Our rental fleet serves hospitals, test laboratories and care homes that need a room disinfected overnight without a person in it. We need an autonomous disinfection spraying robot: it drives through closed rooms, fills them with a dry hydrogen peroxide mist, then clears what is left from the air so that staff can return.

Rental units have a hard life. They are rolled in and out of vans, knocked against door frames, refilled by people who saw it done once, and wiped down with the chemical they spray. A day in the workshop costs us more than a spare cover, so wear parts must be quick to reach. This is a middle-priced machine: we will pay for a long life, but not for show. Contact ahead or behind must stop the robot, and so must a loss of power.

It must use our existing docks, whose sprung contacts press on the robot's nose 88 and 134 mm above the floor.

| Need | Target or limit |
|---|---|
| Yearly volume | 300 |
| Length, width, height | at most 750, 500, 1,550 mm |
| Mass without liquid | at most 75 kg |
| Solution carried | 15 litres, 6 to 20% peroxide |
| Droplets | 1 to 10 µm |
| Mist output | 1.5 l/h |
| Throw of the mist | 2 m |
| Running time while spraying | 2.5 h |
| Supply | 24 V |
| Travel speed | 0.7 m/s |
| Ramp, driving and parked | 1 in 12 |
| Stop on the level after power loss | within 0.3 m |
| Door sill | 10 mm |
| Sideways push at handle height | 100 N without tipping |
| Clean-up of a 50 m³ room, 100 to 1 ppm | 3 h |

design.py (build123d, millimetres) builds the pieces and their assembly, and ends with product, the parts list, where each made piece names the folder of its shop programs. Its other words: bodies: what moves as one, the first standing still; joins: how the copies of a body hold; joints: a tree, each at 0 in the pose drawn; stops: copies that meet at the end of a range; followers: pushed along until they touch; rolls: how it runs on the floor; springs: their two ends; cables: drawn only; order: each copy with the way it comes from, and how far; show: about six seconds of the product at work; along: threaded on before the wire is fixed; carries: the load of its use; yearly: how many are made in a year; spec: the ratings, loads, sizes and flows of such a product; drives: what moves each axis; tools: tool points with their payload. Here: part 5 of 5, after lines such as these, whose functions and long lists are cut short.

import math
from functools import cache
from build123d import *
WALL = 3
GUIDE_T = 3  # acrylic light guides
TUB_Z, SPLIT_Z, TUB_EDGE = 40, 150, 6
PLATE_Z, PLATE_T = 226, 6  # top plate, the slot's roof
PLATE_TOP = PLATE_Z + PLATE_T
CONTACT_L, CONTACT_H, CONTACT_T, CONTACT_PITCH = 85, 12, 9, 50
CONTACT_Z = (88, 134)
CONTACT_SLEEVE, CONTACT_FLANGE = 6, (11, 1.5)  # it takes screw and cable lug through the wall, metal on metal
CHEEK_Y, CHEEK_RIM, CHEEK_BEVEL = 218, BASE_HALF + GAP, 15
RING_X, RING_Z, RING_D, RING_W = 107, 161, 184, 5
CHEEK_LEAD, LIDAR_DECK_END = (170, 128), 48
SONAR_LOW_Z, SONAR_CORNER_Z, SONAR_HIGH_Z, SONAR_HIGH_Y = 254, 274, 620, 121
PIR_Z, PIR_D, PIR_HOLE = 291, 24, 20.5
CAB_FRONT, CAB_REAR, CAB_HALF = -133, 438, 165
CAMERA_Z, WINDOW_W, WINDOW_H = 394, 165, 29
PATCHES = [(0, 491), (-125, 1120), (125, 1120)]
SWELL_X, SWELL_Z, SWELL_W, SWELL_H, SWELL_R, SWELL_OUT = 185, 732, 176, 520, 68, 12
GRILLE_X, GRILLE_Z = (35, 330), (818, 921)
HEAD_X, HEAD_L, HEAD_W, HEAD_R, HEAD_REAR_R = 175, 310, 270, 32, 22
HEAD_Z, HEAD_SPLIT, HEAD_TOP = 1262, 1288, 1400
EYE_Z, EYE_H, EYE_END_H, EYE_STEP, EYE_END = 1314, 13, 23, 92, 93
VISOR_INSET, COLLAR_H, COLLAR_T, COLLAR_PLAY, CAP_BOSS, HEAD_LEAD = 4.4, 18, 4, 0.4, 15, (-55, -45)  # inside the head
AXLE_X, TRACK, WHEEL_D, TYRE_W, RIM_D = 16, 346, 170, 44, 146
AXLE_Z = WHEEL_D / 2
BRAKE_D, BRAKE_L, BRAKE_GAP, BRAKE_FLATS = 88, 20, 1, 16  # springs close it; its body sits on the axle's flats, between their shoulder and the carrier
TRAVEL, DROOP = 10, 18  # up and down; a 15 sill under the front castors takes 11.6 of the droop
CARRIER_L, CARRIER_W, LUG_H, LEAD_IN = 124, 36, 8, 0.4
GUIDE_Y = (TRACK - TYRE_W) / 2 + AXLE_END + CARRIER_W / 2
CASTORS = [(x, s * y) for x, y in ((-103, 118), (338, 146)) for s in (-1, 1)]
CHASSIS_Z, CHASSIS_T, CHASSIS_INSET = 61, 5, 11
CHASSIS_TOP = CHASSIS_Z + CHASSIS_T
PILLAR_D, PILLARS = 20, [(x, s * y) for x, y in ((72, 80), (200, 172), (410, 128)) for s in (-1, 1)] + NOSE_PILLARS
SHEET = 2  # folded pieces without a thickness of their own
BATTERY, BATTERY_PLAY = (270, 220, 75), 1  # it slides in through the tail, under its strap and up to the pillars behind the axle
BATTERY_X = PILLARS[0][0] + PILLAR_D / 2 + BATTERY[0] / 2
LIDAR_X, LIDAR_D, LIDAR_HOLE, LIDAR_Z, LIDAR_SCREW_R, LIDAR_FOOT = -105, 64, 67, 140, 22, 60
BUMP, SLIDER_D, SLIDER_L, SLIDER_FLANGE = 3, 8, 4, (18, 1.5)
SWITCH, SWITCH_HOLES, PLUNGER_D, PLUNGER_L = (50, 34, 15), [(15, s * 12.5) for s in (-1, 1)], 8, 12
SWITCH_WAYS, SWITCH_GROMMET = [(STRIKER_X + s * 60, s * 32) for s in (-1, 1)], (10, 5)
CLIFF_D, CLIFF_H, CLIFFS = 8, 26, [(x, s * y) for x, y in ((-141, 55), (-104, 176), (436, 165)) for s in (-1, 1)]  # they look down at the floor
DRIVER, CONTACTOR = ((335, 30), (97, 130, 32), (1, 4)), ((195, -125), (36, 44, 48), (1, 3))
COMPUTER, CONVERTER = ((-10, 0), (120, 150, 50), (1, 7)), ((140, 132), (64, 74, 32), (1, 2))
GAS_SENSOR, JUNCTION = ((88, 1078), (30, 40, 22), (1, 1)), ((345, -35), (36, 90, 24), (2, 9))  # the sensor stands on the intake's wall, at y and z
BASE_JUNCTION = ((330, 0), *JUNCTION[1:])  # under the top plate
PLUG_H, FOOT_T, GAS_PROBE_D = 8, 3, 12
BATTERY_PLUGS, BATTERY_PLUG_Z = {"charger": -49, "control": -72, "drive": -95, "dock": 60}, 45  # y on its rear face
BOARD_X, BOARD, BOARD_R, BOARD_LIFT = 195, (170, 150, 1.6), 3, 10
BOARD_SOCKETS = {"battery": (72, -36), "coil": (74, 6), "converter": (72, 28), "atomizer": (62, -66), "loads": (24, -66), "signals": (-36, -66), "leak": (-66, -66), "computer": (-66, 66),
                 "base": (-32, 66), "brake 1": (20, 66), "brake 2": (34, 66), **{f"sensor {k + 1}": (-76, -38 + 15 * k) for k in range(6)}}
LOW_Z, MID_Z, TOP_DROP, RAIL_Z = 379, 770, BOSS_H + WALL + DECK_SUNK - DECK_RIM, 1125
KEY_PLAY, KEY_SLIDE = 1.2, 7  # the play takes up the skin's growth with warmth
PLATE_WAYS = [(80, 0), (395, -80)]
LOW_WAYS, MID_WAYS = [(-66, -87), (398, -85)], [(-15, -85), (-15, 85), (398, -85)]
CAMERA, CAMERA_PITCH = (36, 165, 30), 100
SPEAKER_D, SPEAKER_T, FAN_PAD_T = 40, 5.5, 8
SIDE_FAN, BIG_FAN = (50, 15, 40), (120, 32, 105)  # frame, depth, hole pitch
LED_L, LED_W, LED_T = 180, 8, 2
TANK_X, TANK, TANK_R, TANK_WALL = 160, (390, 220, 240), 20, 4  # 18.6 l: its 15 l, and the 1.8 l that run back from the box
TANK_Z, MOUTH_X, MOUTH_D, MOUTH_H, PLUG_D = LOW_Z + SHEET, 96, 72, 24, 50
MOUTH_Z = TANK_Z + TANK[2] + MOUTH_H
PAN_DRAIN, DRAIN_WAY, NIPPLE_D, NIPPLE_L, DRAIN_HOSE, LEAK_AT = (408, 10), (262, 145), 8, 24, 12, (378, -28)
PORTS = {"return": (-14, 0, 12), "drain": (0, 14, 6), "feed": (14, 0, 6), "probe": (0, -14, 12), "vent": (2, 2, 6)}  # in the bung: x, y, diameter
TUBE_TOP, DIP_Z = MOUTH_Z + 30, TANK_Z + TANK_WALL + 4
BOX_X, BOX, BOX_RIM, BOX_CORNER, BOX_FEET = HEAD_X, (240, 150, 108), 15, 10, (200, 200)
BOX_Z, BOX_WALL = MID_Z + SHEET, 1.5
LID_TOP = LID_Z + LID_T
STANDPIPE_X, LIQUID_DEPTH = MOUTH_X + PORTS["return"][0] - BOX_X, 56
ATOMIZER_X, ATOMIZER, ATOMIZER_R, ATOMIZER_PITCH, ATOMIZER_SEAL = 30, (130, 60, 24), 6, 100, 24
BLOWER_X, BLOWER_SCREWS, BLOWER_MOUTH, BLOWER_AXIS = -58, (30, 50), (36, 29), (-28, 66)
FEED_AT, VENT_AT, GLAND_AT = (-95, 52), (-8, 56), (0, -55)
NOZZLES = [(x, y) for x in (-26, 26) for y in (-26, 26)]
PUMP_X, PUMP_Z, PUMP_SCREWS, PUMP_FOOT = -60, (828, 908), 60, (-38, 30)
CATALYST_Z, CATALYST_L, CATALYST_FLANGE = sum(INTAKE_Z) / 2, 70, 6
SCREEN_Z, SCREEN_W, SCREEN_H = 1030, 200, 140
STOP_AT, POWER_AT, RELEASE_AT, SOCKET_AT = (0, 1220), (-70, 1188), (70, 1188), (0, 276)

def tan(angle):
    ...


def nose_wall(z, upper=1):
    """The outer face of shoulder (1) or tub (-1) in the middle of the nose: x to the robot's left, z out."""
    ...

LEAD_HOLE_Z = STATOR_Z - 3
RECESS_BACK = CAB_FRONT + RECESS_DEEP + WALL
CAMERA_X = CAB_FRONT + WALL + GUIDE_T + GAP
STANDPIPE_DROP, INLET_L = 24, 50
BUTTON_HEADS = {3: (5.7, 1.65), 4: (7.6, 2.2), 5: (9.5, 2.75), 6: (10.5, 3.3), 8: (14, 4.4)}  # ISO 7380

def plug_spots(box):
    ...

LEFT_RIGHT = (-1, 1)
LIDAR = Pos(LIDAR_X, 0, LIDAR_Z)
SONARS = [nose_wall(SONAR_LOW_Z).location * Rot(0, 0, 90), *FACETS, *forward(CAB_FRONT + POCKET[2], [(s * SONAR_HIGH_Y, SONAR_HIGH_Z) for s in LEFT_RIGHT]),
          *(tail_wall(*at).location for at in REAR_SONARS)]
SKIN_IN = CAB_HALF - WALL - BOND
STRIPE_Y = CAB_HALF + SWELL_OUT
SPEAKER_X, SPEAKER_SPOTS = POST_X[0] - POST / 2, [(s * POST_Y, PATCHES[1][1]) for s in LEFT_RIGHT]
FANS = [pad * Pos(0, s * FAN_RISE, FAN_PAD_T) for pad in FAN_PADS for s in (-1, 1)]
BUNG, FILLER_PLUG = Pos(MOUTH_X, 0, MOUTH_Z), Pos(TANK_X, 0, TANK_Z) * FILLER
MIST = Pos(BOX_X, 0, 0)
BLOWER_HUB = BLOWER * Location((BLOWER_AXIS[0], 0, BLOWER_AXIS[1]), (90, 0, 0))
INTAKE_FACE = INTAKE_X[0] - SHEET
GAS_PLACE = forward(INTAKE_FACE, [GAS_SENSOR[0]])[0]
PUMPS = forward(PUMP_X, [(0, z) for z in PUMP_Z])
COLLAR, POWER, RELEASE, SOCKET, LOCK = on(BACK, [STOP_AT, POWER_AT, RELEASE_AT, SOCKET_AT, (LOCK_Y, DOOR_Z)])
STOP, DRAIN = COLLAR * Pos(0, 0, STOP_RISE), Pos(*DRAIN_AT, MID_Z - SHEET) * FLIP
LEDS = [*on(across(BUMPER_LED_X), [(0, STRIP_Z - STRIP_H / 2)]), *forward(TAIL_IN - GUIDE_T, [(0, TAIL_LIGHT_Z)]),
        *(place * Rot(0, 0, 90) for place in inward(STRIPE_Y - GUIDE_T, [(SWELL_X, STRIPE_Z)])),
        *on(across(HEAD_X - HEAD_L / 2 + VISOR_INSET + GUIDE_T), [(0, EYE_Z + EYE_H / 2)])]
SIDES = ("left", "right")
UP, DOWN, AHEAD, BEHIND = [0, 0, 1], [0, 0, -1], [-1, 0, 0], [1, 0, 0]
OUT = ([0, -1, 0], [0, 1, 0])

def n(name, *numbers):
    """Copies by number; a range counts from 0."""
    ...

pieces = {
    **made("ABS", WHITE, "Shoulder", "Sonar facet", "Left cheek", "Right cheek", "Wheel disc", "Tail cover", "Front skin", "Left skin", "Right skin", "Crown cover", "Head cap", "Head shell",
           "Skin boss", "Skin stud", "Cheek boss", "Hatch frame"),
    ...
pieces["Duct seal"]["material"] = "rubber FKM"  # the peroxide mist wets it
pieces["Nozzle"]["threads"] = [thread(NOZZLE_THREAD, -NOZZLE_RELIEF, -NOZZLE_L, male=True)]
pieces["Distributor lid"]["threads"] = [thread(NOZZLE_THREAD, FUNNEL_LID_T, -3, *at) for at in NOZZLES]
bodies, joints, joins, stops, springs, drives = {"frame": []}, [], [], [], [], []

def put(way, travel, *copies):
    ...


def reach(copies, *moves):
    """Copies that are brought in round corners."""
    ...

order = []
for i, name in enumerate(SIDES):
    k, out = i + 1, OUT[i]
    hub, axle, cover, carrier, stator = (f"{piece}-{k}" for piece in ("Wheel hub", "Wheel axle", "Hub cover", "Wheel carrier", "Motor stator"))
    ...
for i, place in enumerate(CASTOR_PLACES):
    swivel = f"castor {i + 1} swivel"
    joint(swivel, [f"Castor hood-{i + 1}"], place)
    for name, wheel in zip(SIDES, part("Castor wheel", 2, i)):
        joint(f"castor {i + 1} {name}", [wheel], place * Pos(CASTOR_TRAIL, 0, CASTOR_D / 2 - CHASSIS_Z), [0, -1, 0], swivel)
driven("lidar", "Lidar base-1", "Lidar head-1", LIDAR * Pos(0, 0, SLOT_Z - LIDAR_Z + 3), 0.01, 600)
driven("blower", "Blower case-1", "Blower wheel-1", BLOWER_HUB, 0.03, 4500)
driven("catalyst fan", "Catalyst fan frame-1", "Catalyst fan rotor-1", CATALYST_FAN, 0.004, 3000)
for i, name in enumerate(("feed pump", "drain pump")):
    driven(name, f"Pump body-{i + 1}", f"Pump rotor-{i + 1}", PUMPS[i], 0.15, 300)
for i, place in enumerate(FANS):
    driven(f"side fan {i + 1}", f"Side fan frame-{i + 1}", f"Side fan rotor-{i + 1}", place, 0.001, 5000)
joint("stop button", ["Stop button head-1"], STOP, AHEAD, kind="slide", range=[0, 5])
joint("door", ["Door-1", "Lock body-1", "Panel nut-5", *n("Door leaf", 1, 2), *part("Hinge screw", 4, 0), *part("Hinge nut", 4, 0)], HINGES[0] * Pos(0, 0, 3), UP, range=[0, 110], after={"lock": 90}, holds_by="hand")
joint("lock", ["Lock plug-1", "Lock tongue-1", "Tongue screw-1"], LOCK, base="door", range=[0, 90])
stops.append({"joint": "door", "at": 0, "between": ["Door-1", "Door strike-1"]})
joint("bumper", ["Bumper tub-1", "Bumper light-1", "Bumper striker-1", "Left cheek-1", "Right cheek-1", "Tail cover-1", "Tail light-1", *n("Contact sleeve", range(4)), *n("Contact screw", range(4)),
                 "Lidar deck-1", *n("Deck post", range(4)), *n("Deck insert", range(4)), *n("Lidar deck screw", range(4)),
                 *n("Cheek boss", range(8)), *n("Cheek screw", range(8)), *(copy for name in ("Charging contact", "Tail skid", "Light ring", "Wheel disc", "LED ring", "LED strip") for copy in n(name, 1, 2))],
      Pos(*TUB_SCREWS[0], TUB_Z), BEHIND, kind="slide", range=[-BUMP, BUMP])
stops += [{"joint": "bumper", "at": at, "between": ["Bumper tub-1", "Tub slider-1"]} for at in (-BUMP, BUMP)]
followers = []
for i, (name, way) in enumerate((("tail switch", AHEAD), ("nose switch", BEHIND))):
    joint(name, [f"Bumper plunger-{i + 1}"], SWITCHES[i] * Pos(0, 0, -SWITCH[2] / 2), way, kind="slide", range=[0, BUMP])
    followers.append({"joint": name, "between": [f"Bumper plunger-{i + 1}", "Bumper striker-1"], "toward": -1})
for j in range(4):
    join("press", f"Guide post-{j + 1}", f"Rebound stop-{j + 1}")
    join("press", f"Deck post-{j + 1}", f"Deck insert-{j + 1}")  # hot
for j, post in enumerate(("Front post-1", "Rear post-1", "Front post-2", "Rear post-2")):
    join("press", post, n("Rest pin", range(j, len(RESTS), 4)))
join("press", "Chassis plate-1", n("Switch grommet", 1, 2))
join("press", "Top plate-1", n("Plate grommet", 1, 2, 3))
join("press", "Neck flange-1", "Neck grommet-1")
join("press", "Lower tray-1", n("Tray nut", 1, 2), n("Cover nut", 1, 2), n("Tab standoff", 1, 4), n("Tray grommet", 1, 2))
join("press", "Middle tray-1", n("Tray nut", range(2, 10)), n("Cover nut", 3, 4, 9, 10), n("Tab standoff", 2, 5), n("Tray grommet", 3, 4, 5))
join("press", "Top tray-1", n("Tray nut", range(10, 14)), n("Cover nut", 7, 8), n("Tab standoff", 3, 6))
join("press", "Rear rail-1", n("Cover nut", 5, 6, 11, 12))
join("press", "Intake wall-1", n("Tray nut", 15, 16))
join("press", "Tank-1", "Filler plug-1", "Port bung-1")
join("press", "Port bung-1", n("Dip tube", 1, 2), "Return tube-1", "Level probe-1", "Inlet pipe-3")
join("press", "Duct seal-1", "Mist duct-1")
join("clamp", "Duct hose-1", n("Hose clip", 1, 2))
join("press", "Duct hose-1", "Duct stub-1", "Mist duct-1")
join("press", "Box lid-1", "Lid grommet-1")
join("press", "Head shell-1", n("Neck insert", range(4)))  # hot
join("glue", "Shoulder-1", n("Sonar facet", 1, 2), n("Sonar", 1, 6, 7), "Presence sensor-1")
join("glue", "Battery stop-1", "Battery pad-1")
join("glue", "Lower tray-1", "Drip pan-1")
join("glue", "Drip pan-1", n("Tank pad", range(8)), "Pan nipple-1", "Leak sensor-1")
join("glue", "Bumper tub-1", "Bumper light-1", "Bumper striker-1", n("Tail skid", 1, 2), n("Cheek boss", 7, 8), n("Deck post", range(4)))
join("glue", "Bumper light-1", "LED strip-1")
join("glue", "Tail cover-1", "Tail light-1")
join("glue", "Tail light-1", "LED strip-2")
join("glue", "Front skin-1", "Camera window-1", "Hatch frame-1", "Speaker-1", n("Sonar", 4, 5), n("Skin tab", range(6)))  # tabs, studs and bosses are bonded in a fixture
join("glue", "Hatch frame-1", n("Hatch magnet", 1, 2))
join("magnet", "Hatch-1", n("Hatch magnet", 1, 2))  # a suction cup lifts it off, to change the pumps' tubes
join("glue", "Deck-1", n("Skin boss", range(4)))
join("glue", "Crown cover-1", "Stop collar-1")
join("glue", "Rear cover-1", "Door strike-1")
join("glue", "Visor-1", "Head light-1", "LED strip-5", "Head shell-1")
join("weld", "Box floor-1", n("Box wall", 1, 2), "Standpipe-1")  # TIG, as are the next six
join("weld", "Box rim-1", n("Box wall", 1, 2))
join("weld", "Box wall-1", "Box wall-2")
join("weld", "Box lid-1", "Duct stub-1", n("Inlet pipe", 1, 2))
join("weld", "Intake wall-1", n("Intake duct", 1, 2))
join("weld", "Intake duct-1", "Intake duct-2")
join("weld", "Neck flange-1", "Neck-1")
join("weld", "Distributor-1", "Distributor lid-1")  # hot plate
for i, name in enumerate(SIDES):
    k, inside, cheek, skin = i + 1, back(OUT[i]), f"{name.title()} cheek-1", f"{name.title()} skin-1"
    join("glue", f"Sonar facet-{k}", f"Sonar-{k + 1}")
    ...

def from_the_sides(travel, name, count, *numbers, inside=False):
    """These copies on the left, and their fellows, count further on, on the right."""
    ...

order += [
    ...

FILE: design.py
    put(UP, 50, "@frame"), put(UP, 30, n("Pillar bolt", range(len(PILLARS)))), put(UP, 30, "Navigation computer-1", "Converter-1", "Wheel driver-1", "Contactor-1", n("Board standoff", range(6))), put(UP, 20, "Control board-1"),
    put(UP, 60, n("Unit screw", range(2, 10)), n("Board screw", range(6))),
    put(UP, 1100, "@shoulder"), *from_the_sides(20, "Shoulder screw", 2, 1, 2),
    put(DOWN, 280, "@tub"), put(DOWN, 50, n("Tub slider", range(7))), put(DOWN, 50, n("Tub screw", range(7))),
    reach(n("Lidar deck screw", range(4)), [0, 0, 12], [-120, 0, 0]),  # with an angled key, through the lidar slot
    put(BEHIND, 400, "Battery-1"), put(BEHIND, 130, "@battery stop"), reach(n("Thumb screw", 1, 2), [0, 0, 15], [120, 0, 0]), put(BEHIND, 50, "@tail"), put(BEHIND, 20, n("Cheek screw", 7, 8)),
    *from_the_sides(30, "Rest pin", 2, 1, 2, inside=True), put(UP, 900, "@lower tray"), *from_the_sides(20, "Frame screw", 9, 1, 2),
    put(UP, 850, "@tank"), put(UP, 860, n("Tank clamp", 1, 2)), put(UP, 260, n("Tray screw", 1, 2)),
    *from_the_sides(30, "Rest pin", 2, 5, 6, inside=True), put(UP, 510, "@middle tray"), *from_the_sides(20, "Frame screw", 9, 3, 4),
    *from_the_sides(30, "Rest pin", 2, 13, 14), put(BEHIND, 90, "@rail"), put(UP, 220, "@intake"), *from_the_sides(20, "Frame screw", 9, 7, 8, 9),
    *from_the_sides(30, "Rest pin", 2, 9, 10, inside=True), put(UP, 220, "@top tray"), *from_the_sides(20, "Frame screw", 9, 5, 6),
    *(put(OUT[i], 60, f"@{name} speaker") for i, name in enumerate(SIDES)), put(AHEAD, 60, n("Frame screw", 19, 20)),
    put(UP, 260, "@head"), *from_the_sides(20, "Neck screw", 2, 1, 2),
    put(AHEAD, 150, "@front skin"), *from_the_sides(20, "Tab screw", 3, 1, 2, 3), put(AHEAD, 20, "Hatch-1"),
    *(reach([f"@{name} skin"], [KEY_SLIDE, 0, 0], [0, 90 * OUT[i][1], 0]) for i, name in enumerate(SIDES)),
    put(BEHIND, 100, "@rear cover"), put(BEHIND, 100, "@crown"), put(BEHIND, 20, n("Cover screw", range(8))), put(BEHIND, 100, "@service panel"), put(BEHIND, 20, n("Service screw", range(4))),
    put(BEHIND, 140, "Handle-1"), *from_the_sides(40, "Handle screw", 3, 1, 2, 3),
]

# ---- Cables and hoses ----

cables = []


def to(x=None, y=None, z=None):
    return x, y, z


def cable(d, start, *steps, finish="black rubber", ends_on="frame", on_tub=0):
    """Each step gives the coordinates that change; corners are bent at a little over three diameters. The first on_tub stretches move with the tub."""
    line = [Vector(*start)]
    for step in steps:
        line.append(Vector(*(old if new is None else new for old, new in zip(line[-1], step))))
    ways = [(b - a).normalized() for a, b in zip(line, line[1:])]
    points = [(line[0], ways[0])]
    for corner, before, after in zip(line[1:], ways, ways[1:]):
        cut = 3.3 * d * tan(before.get_angle(after) / 2)
        points += [(corner - before * cut, before), (corner + after * cut, after)]
    through = [["frame", list(at), list(way)] for at, way in points] + [["frame", list(line[-1]), list(ways[-1])]]
    for point in through[:2 * on_tub]:
        point[0] = "bumper"
    if ends_on != "frame":  # the last two bends hang free
        through[-5:] = [through[-5], [ends_on, *through[-2][1:]], [ends_on, *through[-1][1:]]]
    cables.append({"d": d, "finish": finish, "through": through})


def plugs(box, z):
    return [(box[0][0] + x, box[0][1] + y, z + box[1][2] + PLUG_H) for x, y in plug_spots(box)]


def onto(plug, z):
    """The last steps of a cable: along at the height z, and down or up into an upright plug."""
    return to(*plug[:2], z), plug


def spot(place, *at):
    return tuple((place * Pos(*at)).position)


battery = {name: (BATTERY_X + BATTERY[0] / 2 + PLUG_H, y, CHASSIS_TOP + BATTERY_PLUG_Z) for name, y in BATTERY_PLUGS.items()}
board = {name: (BOARD_X + x, y, PLATE_TOP + BOARD_LIFT + BOARD[2] + 7) for name, (x, y) in BOARD_SOCKETS.items()}
driver, contactor, computer, converter = (plugs(box, PLATE_TOP) for box in (DRIVER, CONTACTOR, COMPUTER, CONVERTER))
junction, base = plugs(JUNCTION, MID_Z), [(x, y, PLATE_Z - z) for x, y, z in plugs(BASE_JUNCTION, 0)]
(NOSE_X, _), (REAR_X, REAR_Y) = PLATE_WAYS
(FRONT_X, FRONT_Y), (RISER_X, RISER_Y) = LOW_WAYS
HOSE_X, HOSE_Y = MID_WAYS[1]
BASE_LANE = 160  # over the battery
RED, GREY, HOSE = "#b3261e rubber", "grey rubber", "#dfe6e6 rubber"

# Rails, each with its return in the same cable:
#   24 V drive   battery, 40 A fuse, contactor, wheel driver; 2 x 6 A rated and 2 x 15 A peak in 2 x 4 mm2. A hybrid cable takes phases,
#                Hall sensors and encoder through each axle.
#   24 V control battery, 20 A fuse, 11 A in 2 x 2.5 mm2, 15 A fuse on the control board. The power button (0.5 A fuse) holds the main relay there, which feeds
#                the converter, the step-down, the catalyst fan (0.75 A, fused 1.1 A) and the stop circuit
#   24 V stop    2 A fuse, stop button: contactor coil (0.15 A) and the two brakes (0.46 A each, own cables), on low-side switches
#   24 V mist    relay on the board, 6.6 A: atomizer (5 A, fused 7.5 A, own cable), blower (0.9 A, fused 1.5 A) and two pumps (0.35 A, each fused 0.5 A), on low-side switches
#   12 V data    converter, 10 A: navigation computer (2 A), and through it the touch computer (0.8 A), lidar, camera (USB) and speakers
#   12 V         step-down on the board, 3 A: eight side fans (0.8 A) and seven lights (1 A), on low-side switches
#   5 V          regulator on the board, 1 A: its controller, seven sonars, six cliff sensors, two bumper switches, level probe, and presence, leak and peroxide sensors
# The stop button's two contacts cut contactor, brakes and mist relay, and the computers stay on. Without current the brakes shut: their 118 N stop the full robot
# from 0.8 m/s in 0.2 m, and hold it on a ramp of 1 in 12 (65 N). While the release button is held (1.5 A fuse, ahead of the main relay), it can be pushed.
# A bumper switch or a cliff sensor stops the wheels and drops the brakes; the leak sensor stops the pumps.
# The front sonars, the presence sensor and the leak sensor plug straight into the board. The buttons and other sensors of the cabinet reach it through one junction block, those of the base through the other; the wheel driver hangs on CAN.
# Charge socket and dock contacts go to the battery's own charge port, which keeps the contacts dead until the robot has docked.
# Room air comes in by the foremost vents and the catalyst, and leaves by the other vents and the side fans. The catalyst fan idles during dosing, so that the cabinet
# holds cleaned air; afterwards its 120 m3/h take a room of 50 m3 from 100 to 1 ppm in about two hours.
# Dosing 1.5 l/h on the move takes about 215 W, so a charge lasts a little over 3 hours.

# Power, drives and brakes
cable(8, battery["drive"], to(x=REAR_X - 5), to(y=REAR_Y - 8, z=175), to(z=268), to(x=310, y=-100), to(x=262, y=contactor[0][1], z=320), *onto(contactor[0], 320), finish=RED)
cable(8, contactor[2], to(z=352), *onto(driver[1], 352), finish=RED)
cable(6, battery["control"], to(x=REAR_X + 7), to(y=REAR_Y - 6, z=170), to(z=284), *onto(board["battery"], 284), finish=RED)
cable(6, battery["charger"], to(x=REAR_X + 7), to(y=REAR_Y + 6, z=180), to(z=SOCKET_AT[1]), to(x=388, y=SOCKET_AT[0]), spot(SOCKET, 0, 0, -24), finish=RED)
cable(5, battery["dock"], to(x=385), to(y=base[14][1], z=156), *onto(base[14], 156), finish=RED)
for z, s, plug in zip(CONTACT_Z, LEFT_RIGHT, (base[3], base[5])):
    cable(4, spot(nose_wall(z, -1).location, -s * CONTACT_PITCH / 2, 0, -WALL - CONTACT_FLANGE[1] - BUTTON_HEADS[3][1]), to(x=-72), to(x=-10, y=plug[1], z=BASE_LANE), *onto(plug, BASE_LANE),
          finish=RED if s > 0 else "black rubber", on_tub=1)
for i, (s, plug, z) in enumerate(zip(LEFT_RIGHT, (driver[0], driver[2]), (336, 322))):
    moving = f"{SIDES[i]} suspension"
    cable(6, plug, to(z=z), to(x=NOSE_X + 3, y=s * 5), to(z=190), to(x=AXLE_X, y=s * 50), to(z=AXLE_Z), to(y=s * ((TRACK - TYRE_W) / 2 + LEAD_HOLE_Z)), ends_on=moving)
    y = s * (GUIDE_Y + (CARRIER_W + BRAKE_L) / 2 - 2)
    cable(3, board[f"brake {i + 1}"], to(z=(290, 284)[i]), to(x=160, y=s * 14.5), to(x=100), to(x=NOSE_X - 2, y=s * 12), to(z=208), to(y=s * 50, x=52), to(y=y), to(x=AXLE_X, z=175), to(z=AXLE_Z + BRAKE_D / 2), ends_on=moving)
cable(3, contactor[1], to(z=304), to(x=240, y=-100), *onto(board["coil"], 304))
cable(5, board["converter"], to(z=298), *onto(converter[1], 298), finish=RED)
cable(5, converter[0], to(z=316), *onto(computer[6], 316), finish=RED)

# Data, sensors and lights of the base
cable(4, computer[5], to(z=310), *onto(board["computer"], 310), finish=GREY)
cable(4, computer[4], to(z=330), to(x=130, y=40), *onto(driver[3], 330), finish=GREY)
cable(5, spot(LIDAR, LIDAR_D / 2, 0, 32), to(x=NOSE_X - 8), to(z=312), *onto(computer[3], 312), finish=GREY)
cable(4, (CAMERA_X + CAMERA[0], FRONT_Y + 11, CAMERA_Z + 3), to(x=FRONT_X), to(z=310), *onto(computer[1], 310), finish=GREY)
cable(7, base[12], to(z=154), to(x=REAR_X - 6, y=REAR_Y + 6), to(z=296), to(x=368, y=10), to(x=345, y=95), to(x=230), *onto(board["base"], 276), finish=GREY)
cable(3, spot(LEDS[0], 0, 0, LED_T), to(x=-60), to(x=-10, z=BASE_LANE), *onto(base[4], BASE_LANE), on_tub=1)
cable(2.5, spot(LEDS[1], 0, 0, LED_T), to(x=440), to(z=168), *onto(base[13], 168), on_tub=1)
for i, s in enumerate(LEFT_RIGHT):
    ahead, astern = (row[::-s] for row in (base[:9], base[9:]))  # the block's two rows, from this side inward
    nose, flank, tail = ((*at, CHASSIS_TOP + CLIFF_H) for at in CLIFFS[i::2])
    rim = Vector(RING_X, 0, RING_Z) + Vector(CHEEK_LEAD[0] - RING_X, 0, CHEEK_LEAD[1] - RING_Z).normalized() * (RING_D / 2 - 3 - LED_W)
    cable(2.5, (rim.X, s * (CHEEK_Y - WALL - 3.5), rim.Z), to(x=CHEEK_LEAD[0], z=CHEEK_LEAD[1]), to(y=s * 125), to(z=172), to(x=astern[0][0]), *onto(astern[0], 172), on_tub=2)
    cable(3, flank, to(z=BASE_LANE), to(y=s * 85), to(x=-48, y=ahead[0][1]), *onto(ahead[0], BASE_LANE))
    cable(3, nose, to(z=BASE_LANE), to(x=-95), to(x=-60, y=ahead[1][1]), *onto(ahead[1], BASE_LANE))
    cable(3, tail, to(z=166), to(y=astern[2][1]), *onto(astern[2], 166))
    cable(3, (SWITCH_WAYS[i][0], s * SWITCH[1] / 2, CHASSIS_Z - SWITCH[2] / 2), to(y=SWITCH_WAYS[i][1]), to(z=135), to(y=ahead[2][1], z=BASE_LANE), *onto(ahead[2], BASE_LANE))
    cable(3, spot(SONARS[5 + i], 0, 0, -18), to(x=427), to(y=astern[1][1]), to(x=astern[1][0]), astern[1])
cable(3, spot(SONARS[0], 0, 0, -18), to(x=-100), to(y=-11, z=298), to(x=40), to(x=70, y=-22), to(x=95), *onto(board["sensor 3"], 298))
cable(3, spot(nose_wall(PIR_Z).location, 0, 0, -16), to(x=-125), to(x=-100, y=11, z=304), to(x=40), to(x=70, y=22), to(x=95), *onto(board["sensor 4"], 304))
for i, s in enumerate(LEFT_RIGHT):
    cable(3, spot(SONARS[1 + i], 0, 0, -18), spot(SONARS[1 + i], 0, 0, -40), to(y=s * 100), to(x=85), *onto(board[f"sensor {1 + 5 * i}"], SONAR_CORNER_Z))
    cable(3, spot(SONARS[3 + i], 0, 0, -18), to(x=-99), to(y=FRONT_Y + 4 * s, z=SONAR_HIGH_Z - 40), to(x=FRONT_X - 8), to(z=334 + 12 * i), to(y=-60), *onto(board[f"sensor {2 + 3 * i}"], 334 + 12 * i))
cable(3, (*LEAK_AT, TANK_Z + 10), to(z=440), to(x=RISER_X - 11, y=RISER_Y + 5), to(z=364), *onto(board["leak"], 364))
cable(3, computer[0], to(z=318), to(x=FRONT_X + 6, y=FRONT_Y - 8), to(z=PATCHES[0][1]), to(y=-40), to(x=-90, y=0), to(x=RECESS_BACK + SPEAKER_T))

for s, (y, z) in zip(LEFT_RIGHT, SPEAKER_SPOTS):
    cable(2.5, (RECESS_BACK + SPEAKER_T, 6 * s, PATCHES[0][1] + 5), to(x=-100), to(x=-80, z=640), to(x=HOSE_X - 8, y=-HOSE_Y + 3 * s, z=720), to(z=960), to(x=SPEAKER_X - SHEET - SPEAKER_T + 1, z=1000),
          to(y=s * 85, z=z), to(y=y - s * SPEAKER_D / 2))


# Risers behind the tank
def riser(dx, dy):
    return to(x=RISER_X + dx, y=RISER_Y + dy)


cable(6, board["atomizer"], to(z=312), riser(8, -5), to(z=930), to(x=BOX_X + GLAND_AT[0], y=GLAND_AT[1]), to(z=BOX_Z + 14), to(y=-ATOMIZER[1] / 2), finish=RED)
cable(8, board["loads"], to(z=324), riser(6, 6), to(z=800), to(x=RISER_X + 24, y=-76, z=850), to(y=junction[16][1]), *onto(junction[16], 850))
cable(7, board["signals"], to(z=338), riser(-1, -9), to(z=850), to(y=-50), *onto(junction[14], 850), finish=GREY)
cable(5, computer[2], to(z=356), to(x=150, y=-125), to(x=300), riser(-10, -3), to(z=880), to(x=CAB_REAR - 24, y=-66, z=920), to(z=SCREEN_Z - SCREEN_H / 2 + 12), finish=GREY)

# From the cabinet's junction block
FAN_Y, FAN_IN = SKIN_IN - FAN_PAD_T - SIDE_FAN[1] / 2, (GRILLE_X[0] + SIDE_FAN[0] / 2, GRILLE_X[1] - SIDE_FAN[0] / 2)
for s, sockets in zip(LEFT_RIGHT, (junction[:3], junction[8:5:-1])):
    for z, plug in zip(GRILLE_Z, sockets[::2]):
        cable(2.5, plug, to(z=z), to(y=s * 118), to(x=280), to(y=s * FAN_Y), to(x=FAN_IN[1]))
        cable(2.5, (FAN_IN[1], s * FAN_Y, z + 8), to(x=FAN_IN[0]))
    cable(2.5, sockets[1], to(z=830), to(y=s * 112), to(x=SWELL_X), to(y=s * (STRIPE_Y - GUIDE_T - LED_T)))
cable(4, junction[3], to(z=990), to(x=BLOWER_HUB.position.X), to(y=-BLOWER_MOUTH[1] / 2 - 2))
cable(3, junction[5], to(z=1000), to(x=300, y=45), to(x=INTAKE_FACE - BIG_FAN[1] / 2), to(z=CATALYST_Z - BIG_FAN[0] / 2))
cable(3, junction[4], to(z=1165), to(x=HEAD_X + HEAD_LEAD[0], y=HEAD_LEAD[1]), to(z=EYE_Z + EYE_H / 2), to(x=spot(LEDS[4], 0, 0, LED_T)[0]))
for z, plug, lane in zip(PUMP_Z, junction[9:11], (862, 868)):
    cable(4, plug, to(z=lane), to(y=-103), to(x=24), to(y=0, z=z), to(x=PUMP_X + 62))
cable(3, junction[11], to(z=876), to(y=-108), to(x=HOSE_X + 6), to(y=-HOSE_Y + 6, z=800), to(z=700), *onto(spot(BUNG, *PORTS["probe"][:2], 26), 700), finish=GREY)
for plug, button in ((junction[12], POWER), (junction[15], RELEASE)):
    cable(4, plug, to(z=button.position.Z), to(x=380, y=button.position.Y), spot(button, 0, 0, -32))
cable(5, junction[13], to(z=1060), to(x=384, z=1100), to(y=STOP_AT[0], z=1160), to(z=STOP_AT[1]), spot(STOP, 0, 0, -47), finish="#d9b310 rubber")
cable(3, junction[17], to(z=992), to(x=300, y=GAS_SENSOR[0][0]), to(x=-66), to(z=GAS_SENSOR[0][1]), spot(GAS_PLACE, 0, 0, GAS_SENSOR[1][2] + PLUG_H), finish=GREY)

# Silicone hoses 5 x 8, 7 x 12 and 11 x 15: tank to feed pump to box, overflow back to the tank, the tank's vent to the box, tank to drain pump to coupling, pan to floor.
tube = {name: spot(BUNG, x, y, TUBE_TOP - MOUTH_Z) for name, (x, y, _) in PORTS.items()}
tails = [[spot(pump, -37, s * 14, 16) for s in (-1, 1)] for pump in PUMPS]
(feed_in, feed_out), (drain_in, drain_out) = (sorted(pair, key=lambda at: at[2]) for pair in tails)
cable(8, tube["feed"], to(z=734), to(y=HOSE_Y + 8), to(x=HOSE_X + 5), to(z=feed_in[2]), to(x=feed_in[0]), feed_in, finish=HOSE)
cable(8, feed_out, to(y=64), to(x=20), to(z=955), *onto(spot(MIST, *FEED_AT, LID_TOP + INLET_L / 2), 955), finish=HOSE)
cable(15, (BOX_X + STANDPIPE_X, 0, BOX_Z - STANDPIPE_DROP), tube["return"], finish=HOSE)
cable(8, tube["vent"], to(z=722), to(x=HOSE_X + 7, y=HOSE_Y - 5), to(z=972), *onto(spot(MIST, *VENT_AT, LID_TOP + INLET_L / 2), 972), finish=HOSE)
cable(8, tube["drain"], to(z=706), to(x=HOSE_X - 6, y=HOSE_Y - 7), to(z=drain_in[2]), to(x=drain_in[0]), drain_in, finish=HOSE)
cable(8, drain_out, to(y=104), to(x=290), to(x=335, y=90, z=870), *onto(spot(DRAIN, 0, 0, -30), 850), finish=HOSE)
cable(DRAIN_HOSE, (*PAN_DRAIN, TANK_Z - NIPPLE_L), to(z=316), to(x=378, y=100, z=310), to(*DRAIN_WAY, 300), to(z=TUB_Z - 2), finish=HOSE)


def working(turns):
    """Everything that turns while the robot sprays."""
    return {"lidar": 360 * turns, "blower": 720 * turns, "feed pump": 180 * turns, "catalyst fan": 360 * turns, **{f"side fan {i + 1}": 720 * turns for i in range(len(FANS))}}


product = {
    "name": "Autonomous disinfection spraying robot",
    "yearly": 300,
    "pieces": pieces, "bodies": bodies, "joins": joins, "joints": joints, "stops": stops, "springs": springs, "followers": followers, "drives": drives, "order": order, "cables": cables,
    "rolls": {"along": AHEAD, "wheels": [[f"{name} wheel", f"Tyre-{i + 1}"] for i, name in enumerate(SIDES)]
              + [[f"castor {i + 1} {name}", f"Castor wheel-{2 * i + j + 1}"] for i in range(4) for j, name in enumerate(SIDES)]},
    "tools": [{"on": "Tank-1", "at": [TANK_X, 0, TANK_Z + TANK[2] / 2], "payload_kg": 15}],
    "carries": [{"on": ["Tank-1"], "newtons": 150}],
    "show": [{"light": True, "seconds": 0.5},
             {"move": {"roll": 450, **working(3)}, "seconds": 2.2},
             {"move": {"left suspension": TRAVEL, "right suspension": TRAVEL, "bumper": BUMP, **working(4)}, "seconds": 0.5},
             {"move": {"left suspension": 0, "right suspension": 0, "bumper": 0, **working(5), **{f"castor {i + 1} swivel": 180 for i in range(len(CASTORS))}}, "seconds": 0.5},
             {"move": {"roll": 0, **working(8)}, "seconds": 2.3}],
    "spec": {"grams": 57000, "size": [665, 437, 1406], "volts": 24,
             "flows": [{"of": "air", "bar": 0.003, "in": [BOX_X + BLOWER_X, 0, LID_TOP + 10], "out": [HEAD_X + NOZZLES[0][0], NOZZLES[0][1], HEAD_TOP], "bore": 12}]},
}
